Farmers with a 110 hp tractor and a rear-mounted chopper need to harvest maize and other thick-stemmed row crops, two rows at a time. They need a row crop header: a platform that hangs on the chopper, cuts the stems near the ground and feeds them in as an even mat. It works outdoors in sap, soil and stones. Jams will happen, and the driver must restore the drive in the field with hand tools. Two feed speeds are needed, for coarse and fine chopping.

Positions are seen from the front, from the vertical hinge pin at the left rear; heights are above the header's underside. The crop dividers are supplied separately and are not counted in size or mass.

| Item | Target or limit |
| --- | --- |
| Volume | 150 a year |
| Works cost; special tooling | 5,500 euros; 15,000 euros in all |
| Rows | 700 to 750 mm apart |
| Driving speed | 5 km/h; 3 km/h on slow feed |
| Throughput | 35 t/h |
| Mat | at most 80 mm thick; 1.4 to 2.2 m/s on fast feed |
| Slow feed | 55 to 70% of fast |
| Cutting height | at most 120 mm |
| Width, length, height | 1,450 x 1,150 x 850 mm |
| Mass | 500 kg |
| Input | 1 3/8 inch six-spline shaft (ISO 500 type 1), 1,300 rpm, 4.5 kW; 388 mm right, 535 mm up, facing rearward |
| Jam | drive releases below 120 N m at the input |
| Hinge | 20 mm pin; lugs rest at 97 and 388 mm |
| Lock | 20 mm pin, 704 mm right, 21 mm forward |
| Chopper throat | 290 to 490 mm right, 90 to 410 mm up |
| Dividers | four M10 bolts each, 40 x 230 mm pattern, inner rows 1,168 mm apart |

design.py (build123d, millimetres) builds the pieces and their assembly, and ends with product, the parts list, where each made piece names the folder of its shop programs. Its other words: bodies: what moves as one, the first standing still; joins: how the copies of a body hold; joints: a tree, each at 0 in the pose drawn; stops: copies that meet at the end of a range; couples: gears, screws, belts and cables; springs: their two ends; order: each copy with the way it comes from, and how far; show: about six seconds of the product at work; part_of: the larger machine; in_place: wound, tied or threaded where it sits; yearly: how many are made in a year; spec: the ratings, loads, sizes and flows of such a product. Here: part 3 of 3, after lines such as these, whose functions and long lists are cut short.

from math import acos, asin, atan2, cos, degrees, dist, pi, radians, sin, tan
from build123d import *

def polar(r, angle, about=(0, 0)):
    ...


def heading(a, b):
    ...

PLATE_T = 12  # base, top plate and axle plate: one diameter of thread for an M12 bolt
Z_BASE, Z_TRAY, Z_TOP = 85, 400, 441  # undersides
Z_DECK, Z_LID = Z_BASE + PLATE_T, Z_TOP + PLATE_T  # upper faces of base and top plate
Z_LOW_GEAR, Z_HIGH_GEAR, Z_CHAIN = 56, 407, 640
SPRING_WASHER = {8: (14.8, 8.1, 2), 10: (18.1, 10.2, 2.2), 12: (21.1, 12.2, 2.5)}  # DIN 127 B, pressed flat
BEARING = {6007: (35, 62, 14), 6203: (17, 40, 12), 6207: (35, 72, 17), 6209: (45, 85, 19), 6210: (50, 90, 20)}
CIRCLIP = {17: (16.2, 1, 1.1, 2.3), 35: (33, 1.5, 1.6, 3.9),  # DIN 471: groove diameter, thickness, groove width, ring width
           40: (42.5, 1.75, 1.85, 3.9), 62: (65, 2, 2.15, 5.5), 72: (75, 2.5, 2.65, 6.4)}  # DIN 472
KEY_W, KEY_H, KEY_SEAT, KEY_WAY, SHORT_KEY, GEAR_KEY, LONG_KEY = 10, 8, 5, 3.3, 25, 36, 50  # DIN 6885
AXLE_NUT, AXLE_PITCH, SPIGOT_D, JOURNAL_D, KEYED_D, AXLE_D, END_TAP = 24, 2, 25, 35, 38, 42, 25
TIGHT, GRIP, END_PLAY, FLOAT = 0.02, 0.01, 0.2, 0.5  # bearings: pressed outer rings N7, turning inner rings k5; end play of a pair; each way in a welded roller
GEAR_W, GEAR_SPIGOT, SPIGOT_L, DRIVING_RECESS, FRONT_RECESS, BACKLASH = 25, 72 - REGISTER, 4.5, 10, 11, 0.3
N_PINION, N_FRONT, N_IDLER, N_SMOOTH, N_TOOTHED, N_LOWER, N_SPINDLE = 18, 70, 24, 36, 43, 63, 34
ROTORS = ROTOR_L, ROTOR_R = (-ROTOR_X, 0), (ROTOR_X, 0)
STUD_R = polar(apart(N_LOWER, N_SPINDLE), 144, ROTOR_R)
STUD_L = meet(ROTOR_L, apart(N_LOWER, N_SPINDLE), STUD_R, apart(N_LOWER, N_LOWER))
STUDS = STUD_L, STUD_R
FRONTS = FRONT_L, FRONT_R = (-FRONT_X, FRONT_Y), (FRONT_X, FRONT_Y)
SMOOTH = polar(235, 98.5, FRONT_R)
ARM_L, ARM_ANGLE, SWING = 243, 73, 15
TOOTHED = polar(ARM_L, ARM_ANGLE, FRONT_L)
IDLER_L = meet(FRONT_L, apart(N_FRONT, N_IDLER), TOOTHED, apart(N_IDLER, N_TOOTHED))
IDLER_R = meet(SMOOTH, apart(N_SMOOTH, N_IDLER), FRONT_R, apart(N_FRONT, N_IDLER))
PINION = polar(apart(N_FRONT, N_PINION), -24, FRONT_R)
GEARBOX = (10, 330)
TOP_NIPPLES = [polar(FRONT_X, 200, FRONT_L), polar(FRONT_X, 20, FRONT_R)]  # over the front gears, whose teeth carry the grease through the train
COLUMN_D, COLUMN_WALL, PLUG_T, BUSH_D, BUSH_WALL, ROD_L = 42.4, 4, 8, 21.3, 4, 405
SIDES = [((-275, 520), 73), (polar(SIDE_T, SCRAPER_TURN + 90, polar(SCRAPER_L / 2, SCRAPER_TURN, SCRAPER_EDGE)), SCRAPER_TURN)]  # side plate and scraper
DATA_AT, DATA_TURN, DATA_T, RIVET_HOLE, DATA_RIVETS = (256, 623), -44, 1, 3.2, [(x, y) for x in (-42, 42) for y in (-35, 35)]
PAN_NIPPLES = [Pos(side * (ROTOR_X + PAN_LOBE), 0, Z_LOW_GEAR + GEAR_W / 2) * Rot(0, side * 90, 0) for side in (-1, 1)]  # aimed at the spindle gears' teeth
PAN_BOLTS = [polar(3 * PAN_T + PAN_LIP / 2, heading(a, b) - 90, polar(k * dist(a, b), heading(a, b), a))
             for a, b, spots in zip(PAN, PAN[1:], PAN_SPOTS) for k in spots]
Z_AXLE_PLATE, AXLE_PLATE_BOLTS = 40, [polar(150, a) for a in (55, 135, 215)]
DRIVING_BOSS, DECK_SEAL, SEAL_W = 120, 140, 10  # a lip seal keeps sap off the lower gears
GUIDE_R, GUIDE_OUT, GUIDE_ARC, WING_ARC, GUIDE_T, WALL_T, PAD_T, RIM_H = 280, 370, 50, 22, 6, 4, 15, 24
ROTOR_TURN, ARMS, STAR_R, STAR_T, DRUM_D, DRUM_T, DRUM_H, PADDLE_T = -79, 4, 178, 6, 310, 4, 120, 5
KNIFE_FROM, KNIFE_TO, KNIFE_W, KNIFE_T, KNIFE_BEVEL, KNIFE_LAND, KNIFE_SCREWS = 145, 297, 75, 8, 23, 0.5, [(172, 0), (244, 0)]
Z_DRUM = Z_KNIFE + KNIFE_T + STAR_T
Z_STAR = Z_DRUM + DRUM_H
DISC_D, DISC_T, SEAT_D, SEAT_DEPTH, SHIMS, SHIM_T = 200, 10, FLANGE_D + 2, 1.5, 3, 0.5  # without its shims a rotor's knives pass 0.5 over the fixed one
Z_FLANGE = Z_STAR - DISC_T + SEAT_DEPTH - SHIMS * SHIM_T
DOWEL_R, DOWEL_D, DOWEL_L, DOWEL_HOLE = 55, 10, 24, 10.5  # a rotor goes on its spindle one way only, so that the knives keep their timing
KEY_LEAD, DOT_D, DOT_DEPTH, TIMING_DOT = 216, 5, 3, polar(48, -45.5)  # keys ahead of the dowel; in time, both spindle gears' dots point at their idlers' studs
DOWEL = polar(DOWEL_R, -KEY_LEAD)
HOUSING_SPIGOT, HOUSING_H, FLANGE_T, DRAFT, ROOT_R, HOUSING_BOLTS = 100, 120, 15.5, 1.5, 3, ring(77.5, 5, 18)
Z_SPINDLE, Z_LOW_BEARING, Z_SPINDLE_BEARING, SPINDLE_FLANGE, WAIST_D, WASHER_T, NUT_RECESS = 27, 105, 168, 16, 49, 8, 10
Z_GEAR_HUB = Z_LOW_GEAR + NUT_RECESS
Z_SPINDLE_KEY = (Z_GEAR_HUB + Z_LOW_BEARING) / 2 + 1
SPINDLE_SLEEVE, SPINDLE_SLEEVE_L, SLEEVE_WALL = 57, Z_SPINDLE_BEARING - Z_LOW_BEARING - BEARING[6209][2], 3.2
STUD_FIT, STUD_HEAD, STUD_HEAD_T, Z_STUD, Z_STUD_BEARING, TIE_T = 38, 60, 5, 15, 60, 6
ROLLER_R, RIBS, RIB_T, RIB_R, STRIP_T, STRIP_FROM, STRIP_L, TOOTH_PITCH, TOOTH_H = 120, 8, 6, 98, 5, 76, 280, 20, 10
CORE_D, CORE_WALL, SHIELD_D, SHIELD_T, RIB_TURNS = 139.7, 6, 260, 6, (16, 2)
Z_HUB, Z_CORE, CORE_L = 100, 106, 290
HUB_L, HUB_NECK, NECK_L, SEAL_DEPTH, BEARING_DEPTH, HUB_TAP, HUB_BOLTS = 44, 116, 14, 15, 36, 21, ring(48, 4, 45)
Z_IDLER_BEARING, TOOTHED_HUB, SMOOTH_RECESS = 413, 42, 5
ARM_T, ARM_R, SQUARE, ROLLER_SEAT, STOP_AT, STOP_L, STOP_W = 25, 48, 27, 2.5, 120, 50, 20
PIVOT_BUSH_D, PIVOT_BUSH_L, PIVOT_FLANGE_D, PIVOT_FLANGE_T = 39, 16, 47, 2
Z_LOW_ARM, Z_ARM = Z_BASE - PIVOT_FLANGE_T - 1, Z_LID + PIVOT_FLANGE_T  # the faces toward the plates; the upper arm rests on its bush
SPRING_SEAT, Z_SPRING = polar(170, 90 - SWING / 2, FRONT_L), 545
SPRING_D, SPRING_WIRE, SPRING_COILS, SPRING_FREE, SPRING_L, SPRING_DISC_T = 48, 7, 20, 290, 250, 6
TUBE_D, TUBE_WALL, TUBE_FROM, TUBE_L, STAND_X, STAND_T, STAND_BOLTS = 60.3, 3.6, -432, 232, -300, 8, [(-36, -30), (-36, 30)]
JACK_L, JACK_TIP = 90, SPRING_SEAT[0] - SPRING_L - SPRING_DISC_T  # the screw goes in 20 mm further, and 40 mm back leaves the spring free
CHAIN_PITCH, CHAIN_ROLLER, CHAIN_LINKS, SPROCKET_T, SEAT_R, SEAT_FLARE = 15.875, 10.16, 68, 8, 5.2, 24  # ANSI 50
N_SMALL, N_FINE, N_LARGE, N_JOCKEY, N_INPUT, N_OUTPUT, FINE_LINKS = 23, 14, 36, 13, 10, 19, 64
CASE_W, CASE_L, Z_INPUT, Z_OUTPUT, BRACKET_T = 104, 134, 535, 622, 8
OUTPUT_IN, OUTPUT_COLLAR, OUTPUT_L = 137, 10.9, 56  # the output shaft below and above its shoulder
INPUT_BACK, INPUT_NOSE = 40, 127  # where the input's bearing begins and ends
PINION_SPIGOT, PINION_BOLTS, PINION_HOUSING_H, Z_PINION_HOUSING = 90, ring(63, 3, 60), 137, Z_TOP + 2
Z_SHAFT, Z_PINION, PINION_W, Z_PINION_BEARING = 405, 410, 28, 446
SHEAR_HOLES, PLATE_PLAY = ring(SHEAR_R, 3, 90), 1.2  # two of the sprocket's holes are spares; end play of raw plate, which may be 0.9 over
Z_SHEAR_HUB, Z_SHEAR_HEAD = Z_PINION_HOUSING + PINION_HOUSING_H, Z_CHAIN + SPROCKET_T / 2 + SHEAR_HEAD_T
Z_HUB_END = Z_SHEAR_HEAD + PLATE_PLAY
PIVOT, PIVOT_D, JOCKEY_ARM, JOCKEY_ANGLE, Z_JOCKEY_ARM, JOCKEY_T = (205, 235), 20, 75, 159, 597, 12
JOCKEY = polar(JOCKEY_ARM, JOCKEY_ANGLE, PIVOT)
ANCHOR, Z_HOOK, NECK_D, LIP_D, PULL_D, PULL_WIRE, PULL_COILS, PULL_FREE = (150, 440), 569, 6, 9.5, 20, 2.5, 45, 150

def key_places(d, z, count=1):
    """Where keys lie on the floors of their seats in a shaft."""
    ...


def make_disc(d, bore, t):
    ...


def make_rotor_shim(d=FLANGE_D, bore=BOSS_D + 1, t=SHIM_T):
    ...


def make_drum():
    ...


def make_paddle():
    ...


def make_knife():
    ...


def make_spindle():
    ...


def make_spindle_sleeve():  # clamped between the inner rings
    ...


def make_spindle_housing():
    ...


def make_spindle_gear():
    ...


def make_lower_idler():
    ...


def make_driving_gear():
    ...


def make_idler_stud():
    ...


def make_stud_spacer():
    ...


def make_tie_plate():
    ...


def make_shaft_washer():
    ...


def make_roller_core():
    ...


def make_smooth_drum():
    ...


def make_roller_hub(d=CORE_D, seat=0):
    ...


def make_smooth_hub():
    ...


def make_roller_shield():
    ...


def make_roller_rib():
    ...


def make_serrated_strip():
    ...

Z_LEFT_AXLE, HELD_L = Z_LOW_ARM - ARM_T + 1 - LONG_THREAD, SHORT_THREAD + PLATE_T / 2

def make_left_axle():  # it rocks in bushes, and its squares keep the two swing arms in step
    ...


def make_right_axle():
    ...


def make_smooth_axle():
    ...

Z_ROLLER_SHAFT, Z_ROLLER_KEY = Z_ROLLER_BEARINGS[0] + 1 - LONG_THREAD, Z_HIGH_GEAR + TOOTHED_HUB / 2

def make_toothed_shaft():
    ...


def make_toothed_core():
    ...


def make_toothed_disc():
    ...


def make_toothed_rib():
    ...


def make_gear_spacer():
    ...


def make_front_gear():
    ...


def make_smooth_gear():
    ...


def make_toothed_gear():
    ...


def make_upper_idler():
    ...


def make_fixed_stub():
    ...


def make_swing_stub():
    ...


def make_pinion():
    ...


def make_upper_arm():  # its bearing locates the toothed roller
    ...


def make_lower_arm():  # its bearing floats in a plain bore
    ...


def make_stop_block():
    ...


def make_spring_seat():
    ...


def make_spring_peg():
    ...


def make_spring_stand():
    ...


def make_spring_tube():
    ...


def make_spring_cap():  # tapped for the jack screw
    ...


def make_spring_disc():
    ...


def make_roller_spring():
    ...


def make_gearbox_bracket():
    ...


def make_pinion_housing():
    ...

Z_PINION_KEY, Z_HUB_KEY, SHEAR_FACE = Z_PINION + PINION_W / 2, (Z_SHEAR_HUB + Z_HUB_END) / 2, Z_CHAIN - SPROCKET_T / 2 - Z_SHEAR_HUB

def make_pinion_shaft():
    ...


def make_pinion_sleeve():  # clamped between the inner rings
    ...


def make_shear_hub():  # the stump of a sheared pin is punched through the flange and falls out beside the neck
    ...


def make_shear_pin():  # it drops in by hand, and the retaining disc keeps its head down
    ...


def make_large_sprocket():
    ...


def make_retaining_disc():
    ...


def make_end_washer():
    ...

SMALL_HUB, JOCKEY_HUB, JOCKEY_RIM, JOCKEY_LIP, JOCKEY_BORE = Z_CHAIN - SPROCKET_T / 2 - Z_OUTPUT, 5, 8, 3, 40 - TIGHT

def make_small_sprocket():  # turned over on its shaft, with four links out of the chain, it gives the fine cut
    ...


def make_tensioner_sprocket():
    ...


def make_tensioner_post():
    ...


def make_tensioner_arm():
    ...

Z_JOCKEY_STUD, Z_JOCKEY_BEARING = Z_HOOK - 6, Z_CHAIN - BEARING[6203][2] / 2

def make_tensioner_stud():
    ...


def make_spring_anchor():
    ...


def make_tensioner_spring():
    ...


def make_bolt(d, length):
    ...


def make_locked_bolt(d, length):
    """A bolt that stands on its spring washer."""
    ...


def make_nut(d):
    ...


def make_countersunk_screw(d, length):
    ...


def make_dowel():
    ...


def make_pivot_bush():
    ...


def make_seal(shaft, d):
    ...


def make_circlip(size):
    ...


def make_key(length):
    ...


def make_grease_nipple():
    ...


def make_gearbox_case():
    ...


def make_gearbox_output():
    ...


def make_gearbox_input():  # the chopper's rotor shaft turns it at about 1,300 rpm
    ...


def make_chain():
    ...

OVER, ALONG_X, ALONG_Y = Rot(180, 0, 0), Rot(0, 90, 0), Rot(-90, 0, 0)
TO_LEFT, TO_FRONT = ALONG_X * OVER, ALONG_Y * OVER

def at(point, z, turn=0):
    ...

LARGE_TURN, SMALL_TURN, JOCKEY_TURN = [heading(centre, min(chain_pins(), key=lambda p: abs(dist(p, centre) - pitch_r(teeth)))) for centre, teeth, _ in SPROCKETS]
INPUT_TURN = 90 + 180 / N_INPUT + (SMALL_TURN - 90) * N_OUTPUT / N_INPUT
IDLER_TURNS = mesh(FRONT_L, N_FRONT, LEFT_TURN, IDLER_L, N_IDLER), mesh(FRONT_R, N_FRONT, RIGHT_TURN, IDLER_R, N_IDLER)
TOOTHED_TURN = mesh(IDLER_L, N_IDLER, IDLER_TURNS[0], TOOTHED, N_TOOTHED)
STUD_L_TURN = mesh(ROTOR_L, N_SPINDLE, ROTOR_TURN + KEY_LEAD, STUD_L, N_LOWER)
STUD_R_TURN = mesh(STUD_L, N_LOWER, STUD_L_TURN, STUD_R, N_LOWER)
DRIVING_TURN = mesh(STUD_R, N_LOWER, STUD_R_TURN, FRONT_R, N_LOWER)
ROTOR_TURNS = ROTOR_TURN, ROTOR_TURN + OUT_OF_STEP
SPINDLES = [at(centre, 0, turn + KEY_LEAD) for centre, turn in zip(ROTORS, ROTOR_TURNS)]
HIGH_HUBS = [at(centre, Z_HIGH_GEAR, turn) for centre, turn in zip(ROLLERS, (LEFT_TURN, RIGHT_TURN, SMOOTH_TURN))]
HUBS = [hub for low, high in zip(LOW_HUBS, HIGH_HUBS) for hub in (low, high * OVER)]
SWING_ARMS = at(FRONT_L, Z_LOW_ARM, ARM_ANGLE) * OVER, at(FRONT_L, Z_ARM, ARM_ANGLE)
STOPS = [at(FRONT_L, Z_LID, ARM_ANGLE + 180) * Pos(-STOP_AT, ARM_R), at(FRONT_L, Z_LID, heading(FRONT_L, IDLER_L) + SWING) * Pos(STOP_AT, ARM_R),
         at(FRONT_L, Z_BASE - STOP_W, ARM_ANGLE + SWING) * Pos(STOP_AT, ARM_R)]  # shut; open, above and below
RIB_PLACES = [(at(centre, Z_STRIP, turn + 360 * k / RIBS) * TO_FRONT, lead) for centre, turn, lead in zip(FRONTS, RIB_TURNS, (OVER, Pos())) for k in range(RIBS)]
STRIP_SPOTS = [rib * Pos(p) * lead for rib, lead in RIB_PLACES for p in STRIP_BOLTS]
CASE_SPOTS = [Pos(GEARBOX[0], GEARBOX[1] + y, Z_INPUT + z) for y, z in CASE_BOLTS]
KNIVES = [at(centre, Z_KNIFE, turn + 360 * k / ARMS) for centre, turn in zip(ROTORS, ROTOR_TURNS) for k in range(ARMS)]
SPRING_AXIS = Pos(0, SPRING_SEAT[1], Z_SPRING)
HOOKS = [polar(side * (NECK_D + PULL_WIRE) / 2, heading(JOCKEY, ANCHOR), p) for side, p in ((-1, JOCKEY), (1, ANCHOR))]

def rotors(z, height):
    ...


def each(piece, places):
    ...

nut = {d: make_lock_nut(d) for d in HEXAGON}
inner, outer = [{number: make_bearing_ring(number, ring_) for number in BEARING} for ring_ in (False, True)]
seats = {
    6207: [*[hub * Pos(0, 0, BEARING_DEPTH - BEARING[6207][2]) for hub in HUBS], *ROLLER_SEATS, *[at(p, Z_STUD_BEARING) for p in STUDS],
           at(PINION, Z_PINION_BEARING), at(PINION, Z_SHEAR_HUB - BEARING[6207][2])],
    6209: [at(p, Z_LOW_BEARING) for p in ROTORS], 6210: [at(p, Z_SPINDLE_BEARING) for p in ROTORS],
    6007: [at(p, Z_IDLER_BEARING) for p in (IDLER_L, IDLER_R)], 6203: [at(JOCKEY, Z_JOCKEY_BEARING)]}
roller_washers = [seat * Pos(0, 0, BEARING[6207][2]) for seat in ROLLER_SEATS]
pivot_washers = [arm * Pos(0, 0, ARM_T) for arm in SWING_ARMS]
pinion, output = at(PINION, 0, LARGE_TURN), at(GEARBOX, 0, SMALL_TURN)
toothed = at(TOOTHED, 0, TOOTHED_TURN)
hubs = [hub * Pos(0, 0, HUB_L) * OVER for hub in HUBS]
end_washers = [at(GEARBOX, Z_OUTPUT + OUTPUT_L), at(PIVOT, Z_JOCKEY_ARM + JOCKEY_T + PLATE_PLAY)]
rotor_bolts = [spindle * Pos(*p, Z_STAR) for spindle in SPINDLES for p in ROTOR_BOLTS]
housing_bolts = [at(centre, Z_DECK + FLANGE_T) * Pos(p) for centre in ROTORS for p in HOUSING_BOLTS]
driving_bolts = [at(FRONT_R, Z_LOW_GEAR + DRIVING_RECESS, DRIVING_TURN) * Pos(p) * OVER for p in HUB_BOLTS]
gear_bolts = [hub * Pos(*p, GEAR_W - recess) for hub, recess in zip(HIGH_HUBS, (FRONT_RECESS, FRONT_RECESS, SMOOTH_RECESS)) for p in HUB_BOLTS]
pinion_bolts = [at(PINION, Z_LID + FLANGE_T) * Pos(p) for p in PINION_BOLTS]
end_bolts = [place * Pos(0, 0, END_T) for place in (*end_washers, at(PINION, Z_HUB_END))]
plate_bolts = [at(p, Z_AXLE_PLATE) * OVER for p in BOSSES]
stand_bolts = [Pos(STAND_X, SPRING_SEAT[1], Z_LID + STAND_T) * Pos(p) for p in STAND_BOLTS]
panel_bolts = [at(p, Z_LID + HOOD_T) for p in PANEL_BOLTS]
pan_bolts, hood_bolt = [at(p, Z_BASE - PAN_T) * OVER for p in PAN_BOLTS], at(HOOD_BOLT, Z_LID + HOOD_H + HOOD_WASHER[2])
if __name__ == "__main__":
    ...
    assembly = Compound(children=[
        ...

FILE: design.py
        *each(make_rotor_shim(), [at(centre, Z_FLANGE + k * SHIM_T, turn) for centre, turn in zip(ROTORS, ROTOR_TURNS) for k in range(SHIMS)]),  # Rotor shim
        *each(make_dowel(), [spindle * Pos(*DOWEL, Z_FLANGE - SPINDLE_FLANGE) for spindle in SPINDLES]),  # Rotor dowel
        *each(make_drum(), rotors(Z_DRUM, DRUM_H)),  # Drum

        *each(make_paddle(), [rotor * Rot(0, 0, 360 * k / ARMS) for rotor in rotors(Z_DRUM, DRUM_H) for k in range(ARMS)]),  # Paddle
        *each(make_knife(), KNIVES),  # Knife
        *each(make_countersunk_screw(12, 35), [knife * Pos(p) * OVER for knife in KNIVES for p in KNIFE_SCREWS]),  # Knife screw
        *each(nut[12], [knife * Pos(*p, KNIFE_T + STAR_T) * Rot(0, 0, 15) for knife in KNIVES for p in KNIFE_SCREWS]),  # Knife nut
        *each(make_locked_bolt(12, 25), rotor_bolts),  # Rotor bolt
        *each(make_spindle(), [spindle * Pos(0, 0, Z_SPINDLE) for spindle in SPINDLES]),  # Spindle
        *each(make_spindle_sleeve(), [spindle * Pos(0, 0, Z_SPINDLE_BEARING - SPINDLE_SLEEVE_L) for spindle in SPINDLES]),  # Spindle sleeve
        *each(make_grease_nipple(), [*[at(p, Z_STAR) for p in ROTORS], *[at(p, Z_LID) for p in TOP_NIPPLES], *PAN_NIPPLES]),  # Grease nipple
        *each(make_spindle_housing(), [at(p, Z_BASE) for p in ROTORS]),  # Spindle housing
        *each(make_locked_bolt(12, 30), housing_bolts),  # Housing bolt
        *each(make_seal(60, 90), [at(p, Z_BASE + HOUSING_H) * OVER for p in ROTORS]),  # Spindle seal
        *each(make_spindle_gear(), [spindle * Pos(0, 0, Z_LOW_GEAR) for spindle in SPINDLES]),  # Spindle gear
        *each(make_lower_idler(), [at(p, Z_STUD_BEARING + 1 - WASHER_T, turn) for p, turn in zip(STUDS, (STUD_L_TURN, STUD_R_TURN))]),  # Lower idler
        *each(make_idler_stud(), [at(p, Z_STUD) for p in STUDS]),  # Idler stud

        *each(make_stud_spacer(), [at(p, Z_STUD_BEARING + BEARING[6207][2]) for p in STUDS]),  # Stud spacer
        at(STUD_L, Z_STUD_BEARING - WASHER_T - TIE_T, heading(*STUDS)) * Pos(dist(*STUDS) / 2, 0) * make_tie_plate(),  # Tie plate-1
        at(FRONT_R, Z_LOW_GEAR, DRIVING_TURN) * make_driving_gear(),  # Driving gear-1
        *each(make_locked_bolt(12, 50), driving_bolts),  # Driving gear bolt
        at(FRONT_R, Z_DECK) * OVER * make_seal(DRIVING_BOSS, DECK_SEAL),  # Deck seal-1

        *each(make_roller_core(), [at(p, Z_CORE) for p in FRONTS]),  # Roller core
        *each(make_roller_hub(), hubs[:4]),  # Roller hub
        *each(make_roller_shield(), [at(p, Z_CORE + CORE_L) for p in FRONTS]),  # Roller shield
        *each(make_roller_rib(), [rib * Pos(0, 0, -RIB_T / 2) for rib, _ in RIB_PLACES]),  # Roller rib
        *each(make_serrated_strip(), [rib * lead * Pos(0, 0, (RIB_T + STRIP_T) / 2) * lead * Pos(0, 0, -STRIP_T / 2) for rib, lead in RIB_PLACES]),  # Serrated strip
        *each(make_bolt(8, 25), [spot * Pos(0, 0, RIB_T / 2 + STRIP_T) for spot in STRIP_SPOTS]),  # Strip bolt
        *each(nut[8], [spot * Pos(0, 0, -RIB_T / 2) * OVER for spot in STRIP_SPOTS]),  # Strip nut
        at(SMOOTH, Z_CORE) * make_smooth_drum(),  # Smooth drum-1
        *each(make_smooth_hub(), hubs[4:]),  # Smooth hub
        *each(make_seal(JOURNAL_D, 72), [hub * Pos(0, 0, SEAL_DEPTH - SEAL_W) for hub in HUBS]),  # Roller seal
        at(FRONT_L, Z_LEFT_AXLE, ARM_ANGLE) * make_left_axle(),  # Left axle-1
        at(FRONT_R, Z_AXLE_PLATE + PLATE_T - HELD_L) * make_right_axle(),  # Right axle-1
        at(SMOOTH, Z_DECK - HELD_L) * make_smooth_axle(),  # Smooth axle-1
        at(TOOTHED, Z_ROLLER_SHAFT, TOOTHED_TURN) * make_toothed_shaft(),  # Toothed shaft-1
        at(TOOTHED, Z_CORE) * make_toothed_core(),  # Toothed core-1
        *each(make_toothed_disc(), [at(TOOTHED, Z_HUB), at(TOOTHED, Z_CORE + STRIP_L)]),  # Toothed disc
        *each(make_toothed_rib(), [at(TOOTHED, Z_CORE, 360 * k / RIBS) * TO_FRONT * Pos(0, 0, -RIB_T / 2) for k in range(RIBS)]),  # Toothed rib

        *each(make_front_gear(), [hub * Pos(0, 0, -SPIGOT_L) for hub in HIGH_HUBS[:2]]),  # Front gear
        *each(make_locked_bolt(12, 30), gear_bolts[:8]),  # Front gear bolt
        HIGH_HUBS[2] * Pos(0, 0, -SPIGOT_L) * make_smooth_gear(),  # Smooth gear-1
        *each(make_locked_bolt(12, 40), gear_bolts[8:]),  # Smooth gear bolt
        toothed * Pos(0, 0, Z_HIGH_GEAR) * make_toothed_gear(),  # Toothed gear-1
        at(TOOTHED, Z_HIGH_GEAR + TOOTHED_HUB) * make_gear_spacer(),  # Gear spacer-1
        *each(make_upper_idler(), [at(p, Z_HIGH_GEAR, turn) for p, turn in zip((IDLER_L, IDLER_R), IDLER_TURNS)]),  # Upper idler
        at(IDLER_L, Z_IDLER_BEARING - 5) * make_swing_stub(),  # Swing stub-1
        at(IDLER_R, Z_IDLER_BEARING - 5) * make_fixed_stub(),  # Fixed stub-1

        SWING_ARMS[0] * make_lower_arm(),  # Lower arm-1
        SWING_ARMS[1] * make_upper_arm(),  # Upper arm-1
        *each(make_pivot_bush(), [at(FRONT_L, Z_BASE - PIVOT_FLANGE_T), at(FRONT_L, Z_ARM) * OVER]),  # Pivot bush
        *each(make_stop_block(), STOPS),  # Stop block
        Pos(*SPRING_SEAT, Z_SPRING) * Plane.YZ.location * make_spring_seat(),  # Spring seat-1
        SPRING_AXIS * Pos(SPRING_SEAT[0] - 12, 0) * ALONG_X * make_spring_peg(),  # Spring peg-1
        SPRING_AXIS * Pos(SPRING_SEAT[0] - SPRING_L, 0) * ALONG_X * make_roller_spring(),  # Roller spring-1
        SPRING_AXIS * Pos(SPRING_SEAT[0] - SPRING_L, 0) * TO_LEFT * make_spring_disc(),  # Spring disc-1
        SPRING_AXIS * Pos(TUBE_FROM, 0) * ALONG_X * make_spring_tube(),  # Spring tube-1
        SPRING_AXIS * Pos(TUBE_FROM, 0) * ALONG_X * make_spring_cap(),  # Spring cap-1
        SPRING_AXIS * Pos(JACK_TIP - JACK_L, 0) * TO_LEFT * make_bolt(12, JACK_L),  # Jack screw-1
        SPRING_AXIS * Pos(TUBE_FROM, 0) * TO_LEFT * make_nut(12),  # Jack nut-1
        Pos(STAND_X, SPRING_SEAT[1], Z_LID) * make_spring_stand(),  # Spring stand-1
        *each(make_locked_bolt(10, 20), stand_bolts),  # Stand bolt

        at(GEARBOX, Z_LID) * Pos(CASE_W / 2, 0) * make_gearbox_bracket(),  # Gearbox bracket-1
        at(GEARBOX, Z_INPUT) * make_gearbox_case(),  # Gearbox case-1
        at(GEARBOX, Z_INPUT) * Pos(0, INPUT_BACK) * ALONG_Y * Rot(0, 0, INPUT_TURN) * make_gearbox_input(),  # Gearbox input-1
        output * Pos(0, 0, Z_OUTPUT - OUTPUT_IN) * make_gearbox_output(),  # Gearbox output-1
        *each(make_bolt(10, 130), [spot * Pos(-CASE_W / 2, 0) * TO_LEFT for spot in CASE_SPOTS]),  # Gearbox bolt
        *each(nut[10], [spot * Pos(CASE_W / 2 + BRACKET_T, 0) * ALONG_X for spot in CASE_SPOTS]),  # Gearbox nut
        output * Pos(0, 0, Z_OUTPUT) * make_small_sprocket(),  # Small sprocket-1
        at(PINION, Z_PINION_HOUSING) * make_pinion_housing(),  # Pinion housing-1
        *each(make_locked_bolt(12, 30), pinion_bolts),  # Pinion housing bolt
        pinion * Pos(0, 0, Z_SHAFT) * make_pinion_shaft(),  # Pinion shaft-1
        at(PINION, Z_PINION_BEARING + BEARING[6207][2]) * make_pinion_sleeve(),  # Pinion sleeve-1
        pinion * Pos(0, 0, Z_PINION) * make_pinion(),  # Pinion-1
        pinion * Pos(0, 0, Z_SHEAR_HUB) * make_shear_hub(),  # Shear hub-1
        pinion * Pos(*SHEAR_HOLES[0], Z_SHEAR_HEAD) * make_shear_pin(),  # Shear pin-1
        pinion * Pos(0, 0, Z_CHAIN - SPROCKET_T / 2) * make_large_sprocket(),  # Large sprocket-1
        at(PINION, Z_HUB_END) * make_retaining_disc(),  # Retaining disc-1
        *each(make_end_washer(), end_washers),  # End washer
        *each(make_locked_bolt(10, 25), end_bolts),  # End bolt
        Pos(0, 0, Z_CHAIN) * make_chain(),  # Chain-1
        at(PIVOT, Z_LID) * make_tensioner_post(),  # Tensioner post-1
        at(PIVOT, Z_JOCKEY_ARM, JOCKEY_ANGLE) * make_tensioner_arm(),  # Tensioner arm-1
        at(JOCKEY, Z_JOCKEY_STUD) * make_tensioner_stud(),  # Tensioner stud-1
        at(JOCKEY, Z_JOCKEY_ARM) * OVER * nut[12],  # Tensioner nut-1
        at(JOCKEY, Z_JOCKEY_BEARING - JOCKEY_LIP, JOCKEY_TURN) * make_tensioner_sprocket(),  # Tensioner sprocket-1
        at(ANCHOR, Z_LID) * make_spring_anchor(),  # Spring anchor-1
        at(HOOKS[0], Z_HOOK, heading(*HOOKS)) * Plane.YZ.location * make_tensioner_spring(),  # Tensioner spring-1

        *each(inner[6207], seats[6207]),  # Bearing 6207 inner
        *each(outer[6207], seats[6207]),  # Bearing 6207 outer
        *each(inner[6209], seats[6209]),  # Bearing 6209 inner
        *each(outer[6209], seats[6209]),  # Bearing 6209 outer
        *each(inner[6210], seats[6210]),  # Bearing 6210 inner
        *each(outer[6210], seats[6210]),  # Bearing 6210 outer
        *each(inner[6007], seats[6007]),  # Bearing 6007 inner
        *each(outer[6007], seats[6007]),  # Bearing 6007 outer
        *each(inner[6203], seats[6203]),  # Bearing 6203 inner
        *each(outer[6203], seats[6203]),  # Bearing 6203 outer
        *each(make_circlip(35), [*[seat * OVER * Pos(0, 0, k % 2 * FLOAT) for k, seat in enumerate(seats[6207][:6])], *[seat * OVER for seat in (*seats[6007], at(PINION, Z_PINION))]]),  # Circlip 35
        *each(make_circlip(72), [roller_washers[1], *[at(p, Z_STUD_BEARING) * OVER for p in STUDS]]),  # Circlip 72
        *each(make_circlip(62), [seat * OVER for seat in seats[6007]]),  # Circlip 62
        at(JOCKEY, Z_JOCKEY_BEARING + BEARING[6203][2]) * make_circlip(40),  # Circlip 40-1
        at(JOCKEY, Z_JOCKEY_BEARING + BEARING[6203][2]) * make_circlip(17),  # Circlip 17-1

        *each(make_key(SHORT_KEY), [pinion * key for key in key_places(JOURNAL_D, Z_PINION_KEY, 2)]),  # Short key
        *each(make_key(GEAR_KEY), [shaft * key for shaft, z in [*[(s, Z_SPINDLE_KEY) for s in SPINDLES], (toothed, Z_ROLLER_KEY)] for key in key_places(KEYED_D, z, 2)]),  # Gear key
        *each(make_key(LONG_KEY), [output * key_places(JOURNAL_D, Z_OUTPUT + OUTPUT_L / 2)[0], pinion * key_places(JOURNAL_D, Z_HUB_KEY)[0]]),  # Long key
        *each(make_shaft_washer(), [*[at(p, Z_GEAR_HUB - WASHER_T) for p in ROTORS], *[at(p, Z_STUD_BEARING - WASHER_T) for p in STUDS], *roller_washers, *pivot_washers]),  # Shaft washer
        *each(make_disc(*SPRING_WASHER[12]), rotor_bolts + housing_bolts + driving_bolts + gear_bolts + pinion_bolts),  # Spring washer M12
        *each(make_disc(*SPRING_WASHER[10]), end_bolts + plate_bolts + stand_bolts + [hood_bolt]),  # Spring washer M10
        *each(make_disc(*SPRING_WASHER[8]), pan_bolts + panel_bolts),  # Spring washer M8
        *each(nut[24], [at(p, Z_GEAR_HUB - WASHER_T) * OVER for p in ROTORS]),  # Spindle nut
        *each(nut[24], [at(p, Z_STUD_BEARING - WASHER_T - TIE_T) * OVER for p in STUDS]),  # Stud nut
        *each(nut[24], [washer * Pos(0, 0, WASHER_T) for washer in roller_washers]),  # Shaft nut
        *each(nut[24], [washer * Pos(0, 0, WASHER_T) for washer in pivot_washers]),  # Pivot nut
        *each(nut[24], [at(FRONT_R, Z_AXLE_PLATE) * OVER, at(SMOOTH, Z_BASE) * OVER, at(FRONT_R, Z_LID), at(SMOOTH, Z_LID)]),  # Axle nut
        *each(nut[24], [at(IDLER_L, Z_ARM + ARM_T), at(IDLER_R, Z_LID)]),  # Stub nut
    ])

RED, YELLOW, ZINC, STEEL, HARD = "#e00808 paint", "#f5ec00 paint", "zinc steel", "steel", "blackened steel"
S235, S355, C45, IRON = "mild steel S235", "structural steel S355", "steel C45", "ductile iron"
MADE = {
    (S355, RED): "Base plate, Top plate, Hinge lug, Axle plate, Tie plate, Roller hub, Smooth hub, Roller rib, Toothed shaft, Toothed rib, Upper arm, Lower arm, Spring stand, Tensioner arm",
    (S235, RED): "Guide pad, Knife seat, Post, Side plate, Short column, Hinge column, Long column, Column plug, Gear tray, Tray bush, Axle plate boss, Pan floor, Pan front, "
                 "Guide foot, Guide wall, Guide rib, Guide post, Guide gusset, Left guide top, Right guide top, Left guide rim, Right guide rim, Angle bracket, Crossbar, Crossbar lug, "
                 "Hood shell, Hood left end, Hood right end, Hood tab, Hood post, Left rear panel, Right rear panel, Roller core, Roller shield, Smooth drum, Toothed core, Toothed disc, Stop block, "
                 "Spring seat, Spring peg, Spring tube, Spring cap, Gearbox bracket, Tensioner post, Spring anchor",
    (S355, YELLOW): "Top star, Bottom star, Rotor disc",
    (S235, YELLOW): "Drum, Paddle",
    (S235, ZINC): "Shaft washer, Spring disc, Gear spacer, Stud spacer, Shear pin",  # the pin is soft SAE 1020
    ("steel DC01", ZINC): "Rotor shim",
    (S355, ZINC): "End washer, Retaining disc",
    (S355, STEEL): "Spindle sleeve, Pinion sleeve",
    (C45, RED): "Spindle, Idler stud, Scraper",
    (C45, HARD): "Left axle, Right axle, Smooth axle, Swing stub, Fixed stub, Pinion shaft, Tensioner stud, Small sprocket, Large sprocket, Tensioner sprocket, "
                 "Spindle gear, Lower idler, Driving gear, Front gear, Smooth gear, Toothed gear, Upper idler, Pinion",
    (IRON, RED): "Spindle housing, Pinion housing, Shear hub",
    ("alloy steel 42CrMo4", YELLOW): "Knife",
    ("alloy steel 42CrMo4", RED): "Fixed knife",
    ("wear steel 450 HB", RED): "Serrated strip",
    ("aluminium 5052-H32", RED): "Data plate",
    ("spring steel", HARD): "Roller spring, Tensioner spring",
}

STANDARD = {
    ("ISO4017 M8x16", ZINC): "Pan bolt, Panel bolt", ("ISO4017 M8x20", RED): "Side plate bolt", ("ISO4017 M8x25", RED): "Strip bolt",
    ("ISO4017 M10x20", ZINC): "Stand bolt", ("ISO4017 M10x30", ZINC): "Axle plate bolt", ("ISO4017 M10x25", ZINC): "Nose bolt, Hood bolt, End bolt", ("ISO4017 M10x25", RED): "Bracket bolt, Tab bolt",
    (f"ISO4017 M12x{JACK_L}", ZINC): "Jack screw", ("ISO4032 M12", ZINC): "Jack nut", (f"ISO2338 {DOWEL_D}x{DOWEL_L}", STEEL): "Rotor dowel", ("ISO4017 M10x130", ZINC): "Gearbox bolt",
    ("ISO4017 M12x25", ZINC): "Rotor bolt", ("ISO4017 M12x30", ZINC): "Housing bolt, Pinion housing bolt, Front gear bolt",
    ("ISO4017 M12x40", ZINC): "Smooth gear bolt", ("ISO4017 M12x50", RED): "Guide bolt, Driving gear bolt",
    ("ISO10642 M10x35", RED): "Fixed knife screw", ("ISO10642 M12x35", YELLOW): "Knife screw", (f"ROD M12x{ROD_L}", RED): "Tie rod", (f"RIVET 3x{PLATE_T + DATA_T}", RED): "Rivet",
    ("ISO7040 M8", RED): "Side plate nut, Strip nut", ("ISO7040 M10", RED): "Fixed knife nut, Nose nut, Bracket nut, Tab nut, Gearbox nut",
    ("ISO7040 M12", RED): "Tie rod nut, Guide nut, Tensioner nut", ("ISO7040 M12", YELLOW): "Knife nut",
    ("ISO10511 M24x2", ZINC): "Spindle nut, Stud nut, Shaft nut, Pivot nut, Axle nut, Stub nut",  # with this fine pitch they are sold as ISO 10512
}
GEARBOX_NAME = "right-angle gearbox 1.9:1, 1 3/8 inch six-spline input, 35 mm keyed output"
SEALING = {6209: "-Z", 6210: ""}  # the spindle's bearings are greased; the lower one's shield faces down
CLEARANCE = {6207: " C3", 6209: " C3", 6210: " C3"}  # spindles and pinion shaft have both rings pressed, which would close a normal bearing
UNITS = {
    **{f"Bearing {number} {part}": {"bought": f"ball bearing {number}{SEALING.get(number, '-2RS')}{CLEARANCE.get(number, '')}, {d} x {big} x {w}", "material": "steel", "finish": STEEL}
       for number, (d, big, w) in BEARING.items() for part in ("inner", "outer")},
    **{f"Circlip {size}": {"bought": f"circlip {size} x {t}, DIN {471 if floor < size else 472}", "material": "spring steel", "finish": "blackened spring steel"}
       for size, (floor, t, _, _) in CIRCLIP.items()},
    **{name: {"bought": f"parallel key DIN6885 A 10 x 8 x {length}, steel C45", "material": C45, "finish": STEEL} for name, length in (("Short key", SHORT_KEY), ("Gear key", GEAR_KEY), ("Long key", LONG_KEY))},
    **{name: {"bought": f"rotary shaft seal {size} x {SEAL_W}, type A, nbr", "material": "rubber", "finish": "black rubber"}
       for name, size in (("Spindle seal", "60 x 90"), ("Roller seal", "35 x 72"))},
    "Deck seal": {"bought": f"rotary shaft seal {DRIVING_BOSS} x {DECK_SEAL} x {SEAL_W}, type A, FKM", "material": "rubber FKM", "finish": "black rubber"},  # weather above it, gear grease below
    "Hood washer": {"bought": "large or penny washer ISO7093 M10, 30 x 2.5, zinc steel", "material": "mild steel", "finish": ZINC},
    **{f"Spring washer M{d}": {"bought": f"spring lock washer M{d}, DIN 127 B, {bore} x {big} x {t}", "material": ZINC, "finish": ZINC} for d, (big, bore, t) in SPRING_WASHER.items()},
    "Pivot bush": {"bought": "PTFE-lined flanged steel bush, ISO 3547, 35 x 39 x 16, flange 47 x 2", "material": "mild steel strip with sintered bronze and PTFE lining", "finish": "tin-plated steel"},
    "Grease nipple": {"bought": "straight grease nipple, M8 x 1", "material": ZINC, "finish": RED, "threads": [{"male": True, "d": 8, "pitch": 1, "from": [0, 0, -5.5], "to": [0, 0, 0]}]},
    "Chain": {"bought": f"roller chain ANSI 50-1, {CHAIN_LINKS} pitches: {FINE_LINKS}, and an extension between two connecting links", "material": "steel", "finish": STEEL},
    "Gearbox case": {"bought": GEARBOX_NAME, "material": "cast iron", "finish": "dark grey paint", "grams": 11000},
    "Gearbox input": {"bought": GEARBOX_NAME, "material": "steel", "finish": STEEL},
    "Gearbox output": {"bought": GEARBOX_NAME, "material": "steel", "finish": STEEL,
                       "threads": [{"male": False, "d": 10, "pitch": 1.5, "from": [0, 0, OUTPUT_IN + OUTPUT_L - 0.5 - END_TAP], "to": [0, 0, OUTPUT_IN + OUTPUT_L - 0.5]}]},
}


def named(text):
    """Copies from a list such as "Knife #1-4, Drum #2, Pinion"; a name without a number is the first copy."""
    copies = []
    for item in text.split(", "):
        name, _, numbers = item.rpartition(" #") if " #" in item else (item, "", "1")
        first, _, last = numbers.partition("-")
        copies += [f"{name}-{k}" for k in range(int(first), int(last or first) + 1)]
    return copies


def span(k, count):
    """The numbers of the k-th set of so many copies."""
    return f"#{(k - 1) * count + 1}-{k * count}"


def joined(how, one, others):
    return [[a, b, how] for a in named(one) for b in named(others)]


def paired(how, some, others):
    return [[a, b, how] for a, b in zip(named(some), named(others), strict=True)]


UP, DOWN, LEFT, RIGHT, FRONT, REAR = [0, 0, 1], [0, 0, -1], [-1, 0, 0], [1, 0, 0], [0, -1, 0], [0, 1, 0]


def put(text, way=None, travel=150):
    step = {"put": [text] if text[0] == "@" else named(text)}
    return step | {"from": [round(v, 4) for v in way], "travel": travel} if way else step


def group(name, steps, way=None, travel=150):
    return [{"group": name, "steps": steps}, put(f"@{name}", way, travel)]


def level(angle):
    return [*polar(1, angle), 0]


def bearing(number, k):
    return f"Bearing {number} inner #{k}, Bearing {number} outer #{k}"


def hinge(name, centre, on="frame", **more):
    return {"name": name, "type": "hinge", "on": on, "moves": name, "at": [*centre, Z_DECK], "axis": UP, **more}


def gears(follows, drive, ratio, between, **more):
    return {"follows": follows, "drive": drive, "ratio": ratio, "between": named(between), **more}


def rotor_body(k):
    return named(f"Top star #{k}, Bottom star #{k}, Rotor disc #{k}, Rotor shim {span(k, SHIMS)}, Rotor dowel #{k}, Drum #{k}, Paddle {span(k, 4)}, Knife {span(k, 4)}, Knife screw {span(k, 8)}, Knife nut {span(k, 8)}, "
                 f"Spring washer M12 {span(k, 5)}, Rotor bolt {span(k, 5)}, Spindle #{k}, Spindle sleeve #{k}, Grease nipple #{k}, Spindle gear #{k}, Gear key {span(k, 2)}, Shaft washer #{k}, "
                 f"Spindle nut #{k}, Bearing 6209 inner #{k}, Bearing 6210 inner #{k}")


def roller_body(k):
    return named(f"Roller core #{k}, Roller hub {span(k, 2)}, Roller shield #{k}, Roller rib {span(k, 8)}, Serrated strip {span(k, 8)}, Strip bolt {span(k, 24)}, "
                 f"Strip nut {span(k, 24)}, Roller seal {span(k, 2)}, Bearing 6207 outer {span(k, 2)}, Front gear #{k}, Front gear bolt {span(k, 4)}, Spring washer M12 {span(6 + k, 4)}")


def rotor_steps(k):
    turn, way = ROTOR_TURNS[k - 1], 3 - 2 * k
    return [put(f"Top star #{k}"), put(f"Rotor disc #{k}", DOWN, 20), put(f"Drum #{k}", DOWN), put(f"Bottom star #{k}", DOWN, 20),
            *[put(f"Paddle #{4 * k - 3 + n}", level(turn + way * 90 * n)) for n in range(ARMS)],
            put(f"Knife {span(k, 4)}", DOWN, 20),
            *[put(f"Knife nut #{8 * k - 7 + 2 * n + m}", level(turn + 90 * n + way * aside)) for n in range(ARMS) for m, aside in enumerate((-55, 45))],
            put(f"Knife screw {span(k, 8)}", DOWN, 40)]


def axle_steps(k, axle):
    return [put(axle, UP, 500), put(bearing(6207, 2 * k - 1), DOWN), put(f"Circlip 35 #{2 * k - 1}", DOWN), put(f"Roller seal #{2 * k - 1}", DOWN),
            put(bearing(6207, 2 * k), UP), put(f"Circlip 35 #{2 * k}", UP), put(f"Roller seal #{2 * k}", UP)]


def roller_steps(k, axle):
    ribs = [(RIBS * (k - 1) + n + 1, RIB_TURNS[k - 1] + 360 * n / RIBS) for n in range(RIBS)]
    lead = 90 * (3 - 2 * k)
    return [put(f"Roller core #{k}"), put(f"Roller hub #{2 * k - 1}", DOWN), put(f"Roller hub #{2 * k}", UP),
            *[put(f"Roller rib #{n}", level(a), 50) for n, a in ribs], put(f"Roller shield #{k}", UP, 30), *axle_steps(k, axle),
            *[step for n, a in ribs for step in (put(f"Serrated strip #{n}", level(a), 60), put(f"Strip bolt {span(n, 3)}", level(a + lead), 28), put(f"Strip nut {span(n, 3)}", level(a - lead), 18))]]


def guide_steps(k, side):
    return [put(f"Guide foot #{k}"), put(f"Guide wall #{k}", UP, 20), put(f"Guide rib #{k}", UP, 20), put(f"Guide post #{k}", FRONT), put(f"{side} guide top", UP, 20),
            put(f"Guide gusset #{k}", DOWN), put(f"{side} guide rim", level(180 - GUIDE_ARC if k == 1 else GUIDE_ARC), 100),
            put(f"Nose bolt {span(k, 4)}", FRONT), put(f"Nose nut {span(k, 4)}") | {"path": [[0, 60, 0], [0, 0, -10], [300 * k - 450, 0, 0]]}]


def idler_steps(k, stub):
    return [put(f"Upper idler #{k}"), put(bearing(6007, k), DOWN), put(f"Circlip 62 #{k}", DOWN), put(stub, UP), put(f"Circlip 35 #{6 + k}", DOWN)]


def keyed(key, first, turn):
    return [put(f"{key} #{first + n}", level(turn + 180 * n), 12) for n in (0, 1)]


product = {
    "name": "Two-row forage harvester header",
    "yearly": 150,
    "part_of": "tractor-mounted forage harvester",
    "pieces": {
        **{name: {"folder": name.lower().replace(" ", "_"), "material": material, "finish": finish} for (material, finish), names in MADE.items() for name in names.split(", ")},
        **{name: {"bought": part, "finish": finish} for (part, finish), names in STANDARD.items() for name in names.split(", ")},
        **UNITS},
    "bodies": {
        "frame": named("Base plate"),
        "input": named("Gearbox input"),
        "output": named("Gearbox output, Long key #1, Small sprocket, End washer #1, End bolt #1, Spring washer M10 #1"),
        "tensioner": named("Tensioner arm, Tensioner stud, Tensioner nut, Bearing 6203 inner, Circlip 17"),
        "jockey": named("Tensioner sprocket, Bearing 6203 outer, Circlip 40"),
        "pinion": named("Pinion shaft, Pinion, Short key #1-2, Circlip 35 #9, Bearing 6207 inner #11-12, Pinion sleeve, Long key #2, Shear hub, Shear pin, "
                        "Large sprocket, Retaining disc, End bolt #3, Spring washer M10 #3"),  # once the pin has sheared, the sprocket runs free on the hub
        "left roller": roller_body(1),
        "right roller": roller_body(2) + named("Driving gear, Driving gear bolt #1-4, Spring washer M12 #21-24"),
        "fixed idler": named("Upper idler #2, Bearing 6007 outer #2, Circlip 62 #2"),
        "smooth roller": named("Smooth drum, Smooth hub #1-2, Roller seal #5-6, Bearing 6207 outer #5-6, Smooth gear, Smooth gear bolt #1-4, Spring washer M12 #33-36"),
        "swing": named("Left axle, Bearing 6207 inner #1-2, Circlip 35 #1-2, Upper arm, Lower arm, Shaft washer #7-8, Pivot nut #1-2, Spring seat, Spring peg, "
                       "Bearing 6207 outer #7-8, Circlip 72 #1, Swing stub, Stub nut #1, Bearing 6007 inner #1, Circlip 35 #7"),
        "swing idler": named("Upper idler #1, Bearing 6007 outer #1, Circlip 62 #1"),
        "toothed roller": named("Toothed shaft, Toothed core, Toothed disc #1-2, Toothed rib #1-8, Toothed gear, Gear key #5-6, Gear spacer, Bearing 6207 inner #7-8, Shaft washer #5-6, Shaft nut #1-2"),
        "left idler": named("Lower idler #1, Bearing 6207 outer #9, Circlip 72 #2"),
        "right idler": named("Lower idler #2, Bearing 6207 outer #10, Circlip 72 #3"),
        "left rotor": rotor_body(1),
        "right rotor": rotor_body(2)},
    "joins": [  # MIG welds, but for the spot-welded laps of the hood
        *joined("weld", "Base plate", "Guide pad #1-2, Knife seat, Hinge lug #1, Post #1-4, Axle plate boss #1-3, Stop block #3"),
        *joined("weld", "Gear tray", "Tray bush #1-3, Hinge lug #2, Angle bracket #1-2"),
        *joined("weld", "Top plate", "Gearbox bracket, Hood post, Tensioner post, Spring anchor, Stop block #1-2"),
        *[join for k, column in enumerate(("Short column #1", "Hinge column", "Short column #2", "Long column"), 1) for join in joined("weld", column, f"Column plug {span(k, 2)}")],
        *joined("weld", "Pan floor", "Pan front"),
        *joined("weld", "Crossbar", "Angle bracket #3-4, Crossbar lug #1-2"),
        *joined("weld", "Hood shell", "Hood left end, Hood right end, Hood tab #1-2"),
        *[join for k, side in ((1, "Left"), (2, "Right")) for join in (
            *joined("weld", f"Guide foot #{k}, {side} guide top", f"Guide wall #{k}, Guide rib #{k}, Guide post #{k}"),
            *joined("weld", f"Guide wall #{k}", f"Guide rib #{k}, Guide post #{k}, Guide gusset #{k}"),
            *joined("weld", f"{side} guide top", f"Guide gusset #{k}, {side} guide rim"),
            *joined("weld", f"Top star #{k}, Bottom star #{k}", f"Drum #{k}, Paddle {span(k, 4)}"),
            *joined("weld", f"Top star #{k}", f"Rotor disc #{k}"),
            *joined("weld", f"Roller core #{k}", f"Roller hub {span(k, 2)}, Roller shield #{k}, Roller rib {span(k, 8)}"))],
        *joined("weld", "Smooth drum", "Smooth hub #1-2"),
        *joined("weld", "Toothed shaft, Toothed core", "Toothed disc #1-2"),
        *joined("weld", "Toothed core", "Toothed rib #1-8"),
        *joined("weld", "Spring seat", "Upper arm, Spring peg"),
        *joined("weld", "Spring tube", "Spring stand, Spring cap"),
        *joined("press", "Base plate", "Idler stud #1-2, Pivot bush #1, Deck seal"),  # a stud's fit only keeps it from turning; its head and nut clamp it
        *joined("press", "Top plate", "Pivot bush #2"),
        *paired("press", "Rotor dowel #1-2", "Spindle #1-2"),
        *paired("press", "Bearing 6207 outer #1-6, Bearing 6207 outer #9-12", "Roller hub #1-4, Smooth hub #1-2, Lower idler #1-2, Pinion housing, Pinion housing"),
        *paired("press", "Bearing 6207 inner #7-8, Bearing 6207 inner #11-12", "Toothed shaft, Toothed shaft, Pinion shaft, Pinion shaft"),
        *paired("press", "Bearing 6007 outer #1-2, Bearing 6203 outer", "Upper idler #1-2, Tensioner sprocket"),
        *paired("press", "Bearing 6209 outer #1-2, Bearing 6210 outer #1-2, Spindle seal #1-2", "Spindle housing #1-2, Spindle housing #1-2, Spindle housing #1-2"),
        *paired("press", "Bearing 6209 inner #1-2, Bearing 6210 inner #1-2", "Spindle #1-2, Spindle #1-2"),
        *paired("press", "Roller seal #1-6", "Roller hub #1-4, Smooth hub #1-2"),
        # Circlips are sprung into their grooves with pliers
        *paired("snap", "Circlip 35 #1-9, Circlip 17", "Left axle, Left axle, Right axle, Right axle, Smooth axle, Smooth axle, Swing stub, Fixed stub, Pinion shaft, Tensioner stud"),
        *paired("snap", "Circlip 72 #1-3, Circlip 62 #1-2, Circlip 40", "Upper arm, Lower idler #1-2, Upper idler #1-2, Tensioner sprocket")],
    "joints": [
        {"name": "input", "type": "hinge", "on": "frame", "moves": "input", "at": [*GEARBOX, Z_INPUT], "axis": REAR},
        hinge("output", GEARBOX), hinge("pinion", PINION),
        hinge("tensioner", PIVOT, range=[0, 10]),
        hinge("jockey", JOCKEY, "tensioner"),
        hinge("left roller", FRONT_L),  # its bearings sit on the swing's axle, on the same axis
        hinge("right roller", FRONT_R), hinge("fixed idler", IDLER_R), hinge("smooth roller", SMOOTH),
        hinge("swing", FRONT_L, range=[0, SWING], holds_by="load"), hinge("swing idler", IDLER_L, "swing"), hinge("toothed roller", TOOTHED, "swing"),
        hinge("left idler", STUD_L), hinge("right idler", STUD_R), hinge("left rotor", ROTOR_L), hinge("right rotor", ROTOR_R)],
    "stops": [{"joint": "swing", "at": 0, "between": named("Upper arm, Stop block #1")}, {"joint": "swing", "at": SWING, "between": named("Upper arm, Stop block #2")},
              {"joint": "swing", "at": SWING, "between": named("Lower arm, Stop block #3")}],

    "couples": [
        gears("output", "input", N_INPUT / N_OUTPUT, "Gearbox output, Gearbox input"),
        gears("pinion", "output", N_SMALL / N_LARGE, "Large sprocket, Small sprocket", belt="Chain-1"),
        gears("jockey", "output", -N_SMALL / N_JOCKEY, "Tensioner sprocket, Small sprocket", belt="Chain-1", crossed=True),
        gears("right roller", "pinion", -N_PINION / N_FRONT, "Front gear #2, Pinion"),
        gears("left roller", "right roller", -1, "Front gear #1, Front gear #2"),
        gears("fixed idler", "right roller", -N_FRONT / N_IDLER, "Upper idler #2, Front gear #2"),
        gears("smooth roller", "fixed idler", -N_IDLER / N_SMOOTH, "Smooth gear, Upper idler #2"),
        gears("swing idler", "left roller", -N_FRONT / N_IDLER, "Upper idler #1, Front gear #1"),  # a planet: it also rolls round this gear as the arms swing
        gears("toothed roller", "swing idler", -N_IDLER / N_TOOTHED, "Toothed gear, Upper idler #1"),
        gears("right idler", "right roller", -1, "Lower idler #2, Driving gear"),
        gears("left idler", "right idler", -1, "Lower idler #1, Lower idler #2"),
        gears("right rotor", "right idler", -N_LOWER / N_SPINDLE, "Spindle gear #2, Lower idler #2"),
        gears("left rotor", "left idler", -N_LOWER / N_SPINDLE, "Spindle gear #1, Lower idler #1")],
    "springs": [
        {"copy": "Roller spring-1", "from": ["frame", [SPRING_SEAT[0] - SPRING_L, SPRING_SEAT[1], Z_SPRING]], "to": ["swing", [*SPRING_SEAT, Z_SPRING]]},
        {"copy": "Tensioner spring-1", "from": ["tensioner", [*HOOKS[0], Z_HOOK]], "to": ["frame", [*HOOKS[1], Z_HOOK]]}],
    "order": [
        put("Base plate"), put("Guide pad #1-2, Hinge lug #1, Post #1-4", UP), put("Knife seat, Axle plate boss #1-3, Stop block #3", DOWN), put("Pivot bush #1", DOWN),
        put("Fixed knife, Idler stud #1-2, Deck seal", UP), put("Fixed knife screw #1-2", UP), put("Fixed knife nut #1-2", DOWN),
        *[step for k in (1, 2) for step in group(f"housing {k}", [put(f"Spindle housing #{k}"), put(bearing(6210, k), UP), put(f"Spindle seal #{k}", UP)], UP)],
        put("Spring washer M12 #11-20", UP), put("Housing bolt #1-10", UP),
        # A tube through the open housing backs the 6210's inner ring while the spindle is pressed in; the 6209 follows, pressed on both rings at once
        *[step for k in (1, 2) for step in group(f"spindle {k}", [put(f"Spindle #{k}"), put(f"Rotor dowel #{k}", UP)], UP, 220)],
        put("Spindle sleeve #1-2", DOWN), put(bearing(6209, 1), DOWN), put(bearing(6209, 2), DOWN), put("Grease nipple #1-2", UP),
        *keyed("Gear key", 1, ROTOR_TURNS[0] + KEY_LEAD), *keyed("Gear key", 3, ROTOR_TURNS[1] + KEY_LEAD),
        put("Spindle gear #1-2", DOWN), put("Shaft washer #1-2", DOWN), put("Spindle nut #1-2", DOWN), *[put(f"Rotor shim #{k + 1}", UP, 40) for k in range(2 * SHIMS)],
        *[step for k in (1, 2) for step in group(f"rotor {k}", rotor_steps(k), UP, 200)], put("Spring washer M12 #1-10", UP), put("Rotor bolt #1-10", UP),
        put("Side plate, Scraper", UP),
        *[step for k, (centre, turn) in enumerate(SIDES, 1) for step in (put(f"Side plate bolt {span(k, 2)}", level(turn - 90), 30), put(f"Side plate nut {span(k, 2)}", level(turn + 90), 20))],
        *group("left roller", roller_steps(1, "Left axle"), UP, 300), *group("right roller", roller_steps(2, "Right axle"), UP, 500),
        put("Driving gear", DOWN), put("Spring washer M12 #21-24", DOWN), put("Driving gear bolt #1-4", DOWN),
        put("Axle plate", DOWN), put("Spring washer M10 #4-6", DOWN), put("Axle plate bolt #1-3", DOWN),
        *group("smooth roller", [put("Smooth drum"), put("Smooth hub #1", DOWN), put("Smooth hub #2", UP), *axle_steps(3, "Smooth axle")], UP, 500), put("Axle nut #1-2, Stud spacer #1-2", DOWN),
        *[step for k in (1, 2) for step in group(f"lower idler {k}", [put(f"Lower idler #{k}"), put(bearing(6207, 8 + k), DOWN), put(f"Circlip 72 #{1 + k}", DOWN)], DOWN)],
        put("Shaft washer #3-4", DOWN), put("Tie plate", DOWN), put("Stud nut #1-2", DOWN),
        *group("lower arm", [put("Lower arm"), put(bearing(6207, 7), DOWN)], DOWN), put("Shaft washer #7", DOWN), put("Pivot nut #1", DOWN),
        *group("toothed roller", [put("Toothed shaft"), put("Toothed disc #1", DOWN), put("Toothed core", UP, 420), put("Toothed disc #2", UP),
                                  *[put(f"Toothed rib #{k + 1}", level(360 * k / RIBS), 50) for k in range(RIBS)]], UP, 500),
        put("Shaft washer #5", DOWN), put("Shaft nut #1", DOWN),
        *[step for k, column in enumerate(("Short column #1", "Hinge column", "Short column #2", "Long column"), 1)
          for step in group(f"column {k}", [put(column), put(f"Column plug #{2 * k - 1}", DOWN), put(f"Column plug #{2 * k}", UP)], UP, 420)],
        *group("tray", [put("Gear tray"), put("Tray bush #1-3", UP), put("Hinge lug #2", DOWN), put("Angle bracket #1", LEFT), put("Angle bracket #2", RIGHT)], UP),
        put("Front gear #1, Smooth gear", UP), put("Front gear #2", UP), put("Spring washer M12 #25-36", UP), put("Front gear bolt #1-8, Smooth gear bolt #1-4", UP),
        *keyed("Gear key", 5, TOOTHED_TURN), put("Toothed gear", UP), put("Gear spacer", UP),
        *group("swing idler", idler_steps(1, "Swing stub"), UP),
        *group("top plate", [put("Top plate"), put("Hood post, Tensioner post, Spring anchor, Stop block #1-2", UP), put("Gearbox bracket", UP),
                             put("Pivot bush #2, Data plate, Grease nipple #3-4", UP), put("Rivet #1-4", UP), *group("fixed idler", idler_steps(2, "Fixed stub"), DOWN), put("Stub nut #2", UP)], UP),
        put("Tie rod #1-4", UP, 420), put("Tie rod nut #1-4", DOWN), put("Tie rod nut #5-8, Axle nut #3-4", UP),
        *group("left guide", guide_steps(1, "Left"), UP, 400), *group("right guide", guide_steps(2, "Right"), UP, 400),
        put("Guide bolt #1-6", DOWN), put("Guide nut #1-6", UP, 25),
        {"group": "gearbox", "steps": [put("Gearbox case, Gearbox input, Gearbox output"), put("Gearbox bolt #1-4", LEFT)]}, {"put": ["@gearbox"], "path": [[-30, 0, 0], [0, 0, 300]]},
        put("Gearbox nut #1-4", RIGHT, 22),
        *group("upper arm", [put("Upper arm"), put("Spring seat", UP), put("Spring peg", LEFT), put(bearing(6207, 8), UP), put("Circlip 72 #1", UP)], UP),
        put("Shaft washer #6, Shaft washer #8, Stub nut #1", UP), put("Pivot nut #2, Shaft nut #2", UP),
        {"group": "spring tube", "steps": [put("Spring stand"), put("Spring tube", LEFT, 250), put("Spring cap", LEFT), put("Spring disc", RIGHT, 200), put("Roller spring", RIGHT, 200)]},
        {"put": ["@spring tube"], "path": [[-20, 0, 0], [0, 0, 150]]}, put("Spring washer M10 #7-8", UP, 25), put("Stand bolt #1-2", UP, 28),
        *group("jack", [put("Jack screw"), put("Jack nut", RIGHT, 90)], LEFT, 90),

        *group("pinion unit", [put("Pinion housing"), put(bearing(6207, 11), DOWN), put("Pinion shaft", DOWN, 250), put("Pinion sleeve", UP), put(bearing(6207, 12), UP),
                               *keyed("Short key", 1, LARGE_TURN), put("Pinion", DOWN), put("Circlip 35 #9", DOWN)], UP, 300),
        put("Spring washer M12 #37-39", UP), put("Pinion housing bolt #1-3", UP), put("Long key #1", level(SMALL_TURN), 12), put("Long key #2", level(LARGE_TURN), 12),
        *group("tensioner", [put("Tensioner sprocket"), put(bearing(6203, 1), UP), put("Circlip 40", UP), put("Tensioner stud", DOWN), put("Circlip 17", UP),
                             put("Tensioner arm", DOWN), put("Tensioner nut", DOWN)], UP),
        put("Small sprocket, Shear hub", UP), put("End washer #1-2", UP), put("Spring washer M10 #1-2", UP), put("End bolt #1-2", UP),
        put("Large sprocket", UP), put("Shear pin", UP), put("Retaining disc", UP), put("Spring washer M10 #3", UP), put("End bolt #3", UP),
        {"put": ["Chain-1"], "in_place": "opened"}, put("Tensioner spring", UP, 10),
        *group("crossbar", [put("Crossbar"), put("Angle bracket #3", LEFT), put("Angle bracket #4", RIGHT), put("Crossbar lug #1-2", [0, -0.5, 1])], UP),
        put("Bracket bolt #1-8", UP), put("Bracket nut #1-8", DOWN, 25),
        *group("pan", [put("Pan floor"), put("Pan front", UP), put("Grease nipple #5", LEFT), put("Grease nipple #6", RIGHT)], DOWN), put(f"Spring washer M8 {span(1, len(PAN_BOLTS))}", DOWN), put(f"Pan bolt {span(1, len(PAN_BOLTS))}", DOWN),
        put("Left rear panel, Right rear panel", UP), put("Spring washer M8 #9-12", UP), put("Panel bolt #1-4", UP),
        *group("hood", [put("Hood shell"), put("Hood left end", LEFT), put("Hood right end", RIGHT, 300), put("Hood tab #1-2", FRONT)], UP, 300),
        put("Tab bolt #1-2", RIGHT, 40), put("Tab nut #1-2", LEFT, 30), put("Hood washer", UP), put("Spring washer M10 #9", UP), put("Hood bolt", UP)],
    "show": [{"move": {"input": 2160}, "seconds": 2.5, "steady": True}, {"move": {"input": 3240, "swing": SWING}, "seconds": 1.25, "steady": True},
             {"move": {"input": 4320, "swing": 0}, "seconds": 1.25, "steady": True}, {"move": {"input": 5400}, "seconds": 1.25, "steady": True}],
    "spec": {"size": [1300, 1050, 720], "loads": [{"joint": "pinion", "newton_metres": 100}]},  # the working torque; the pin shears at about 275
}
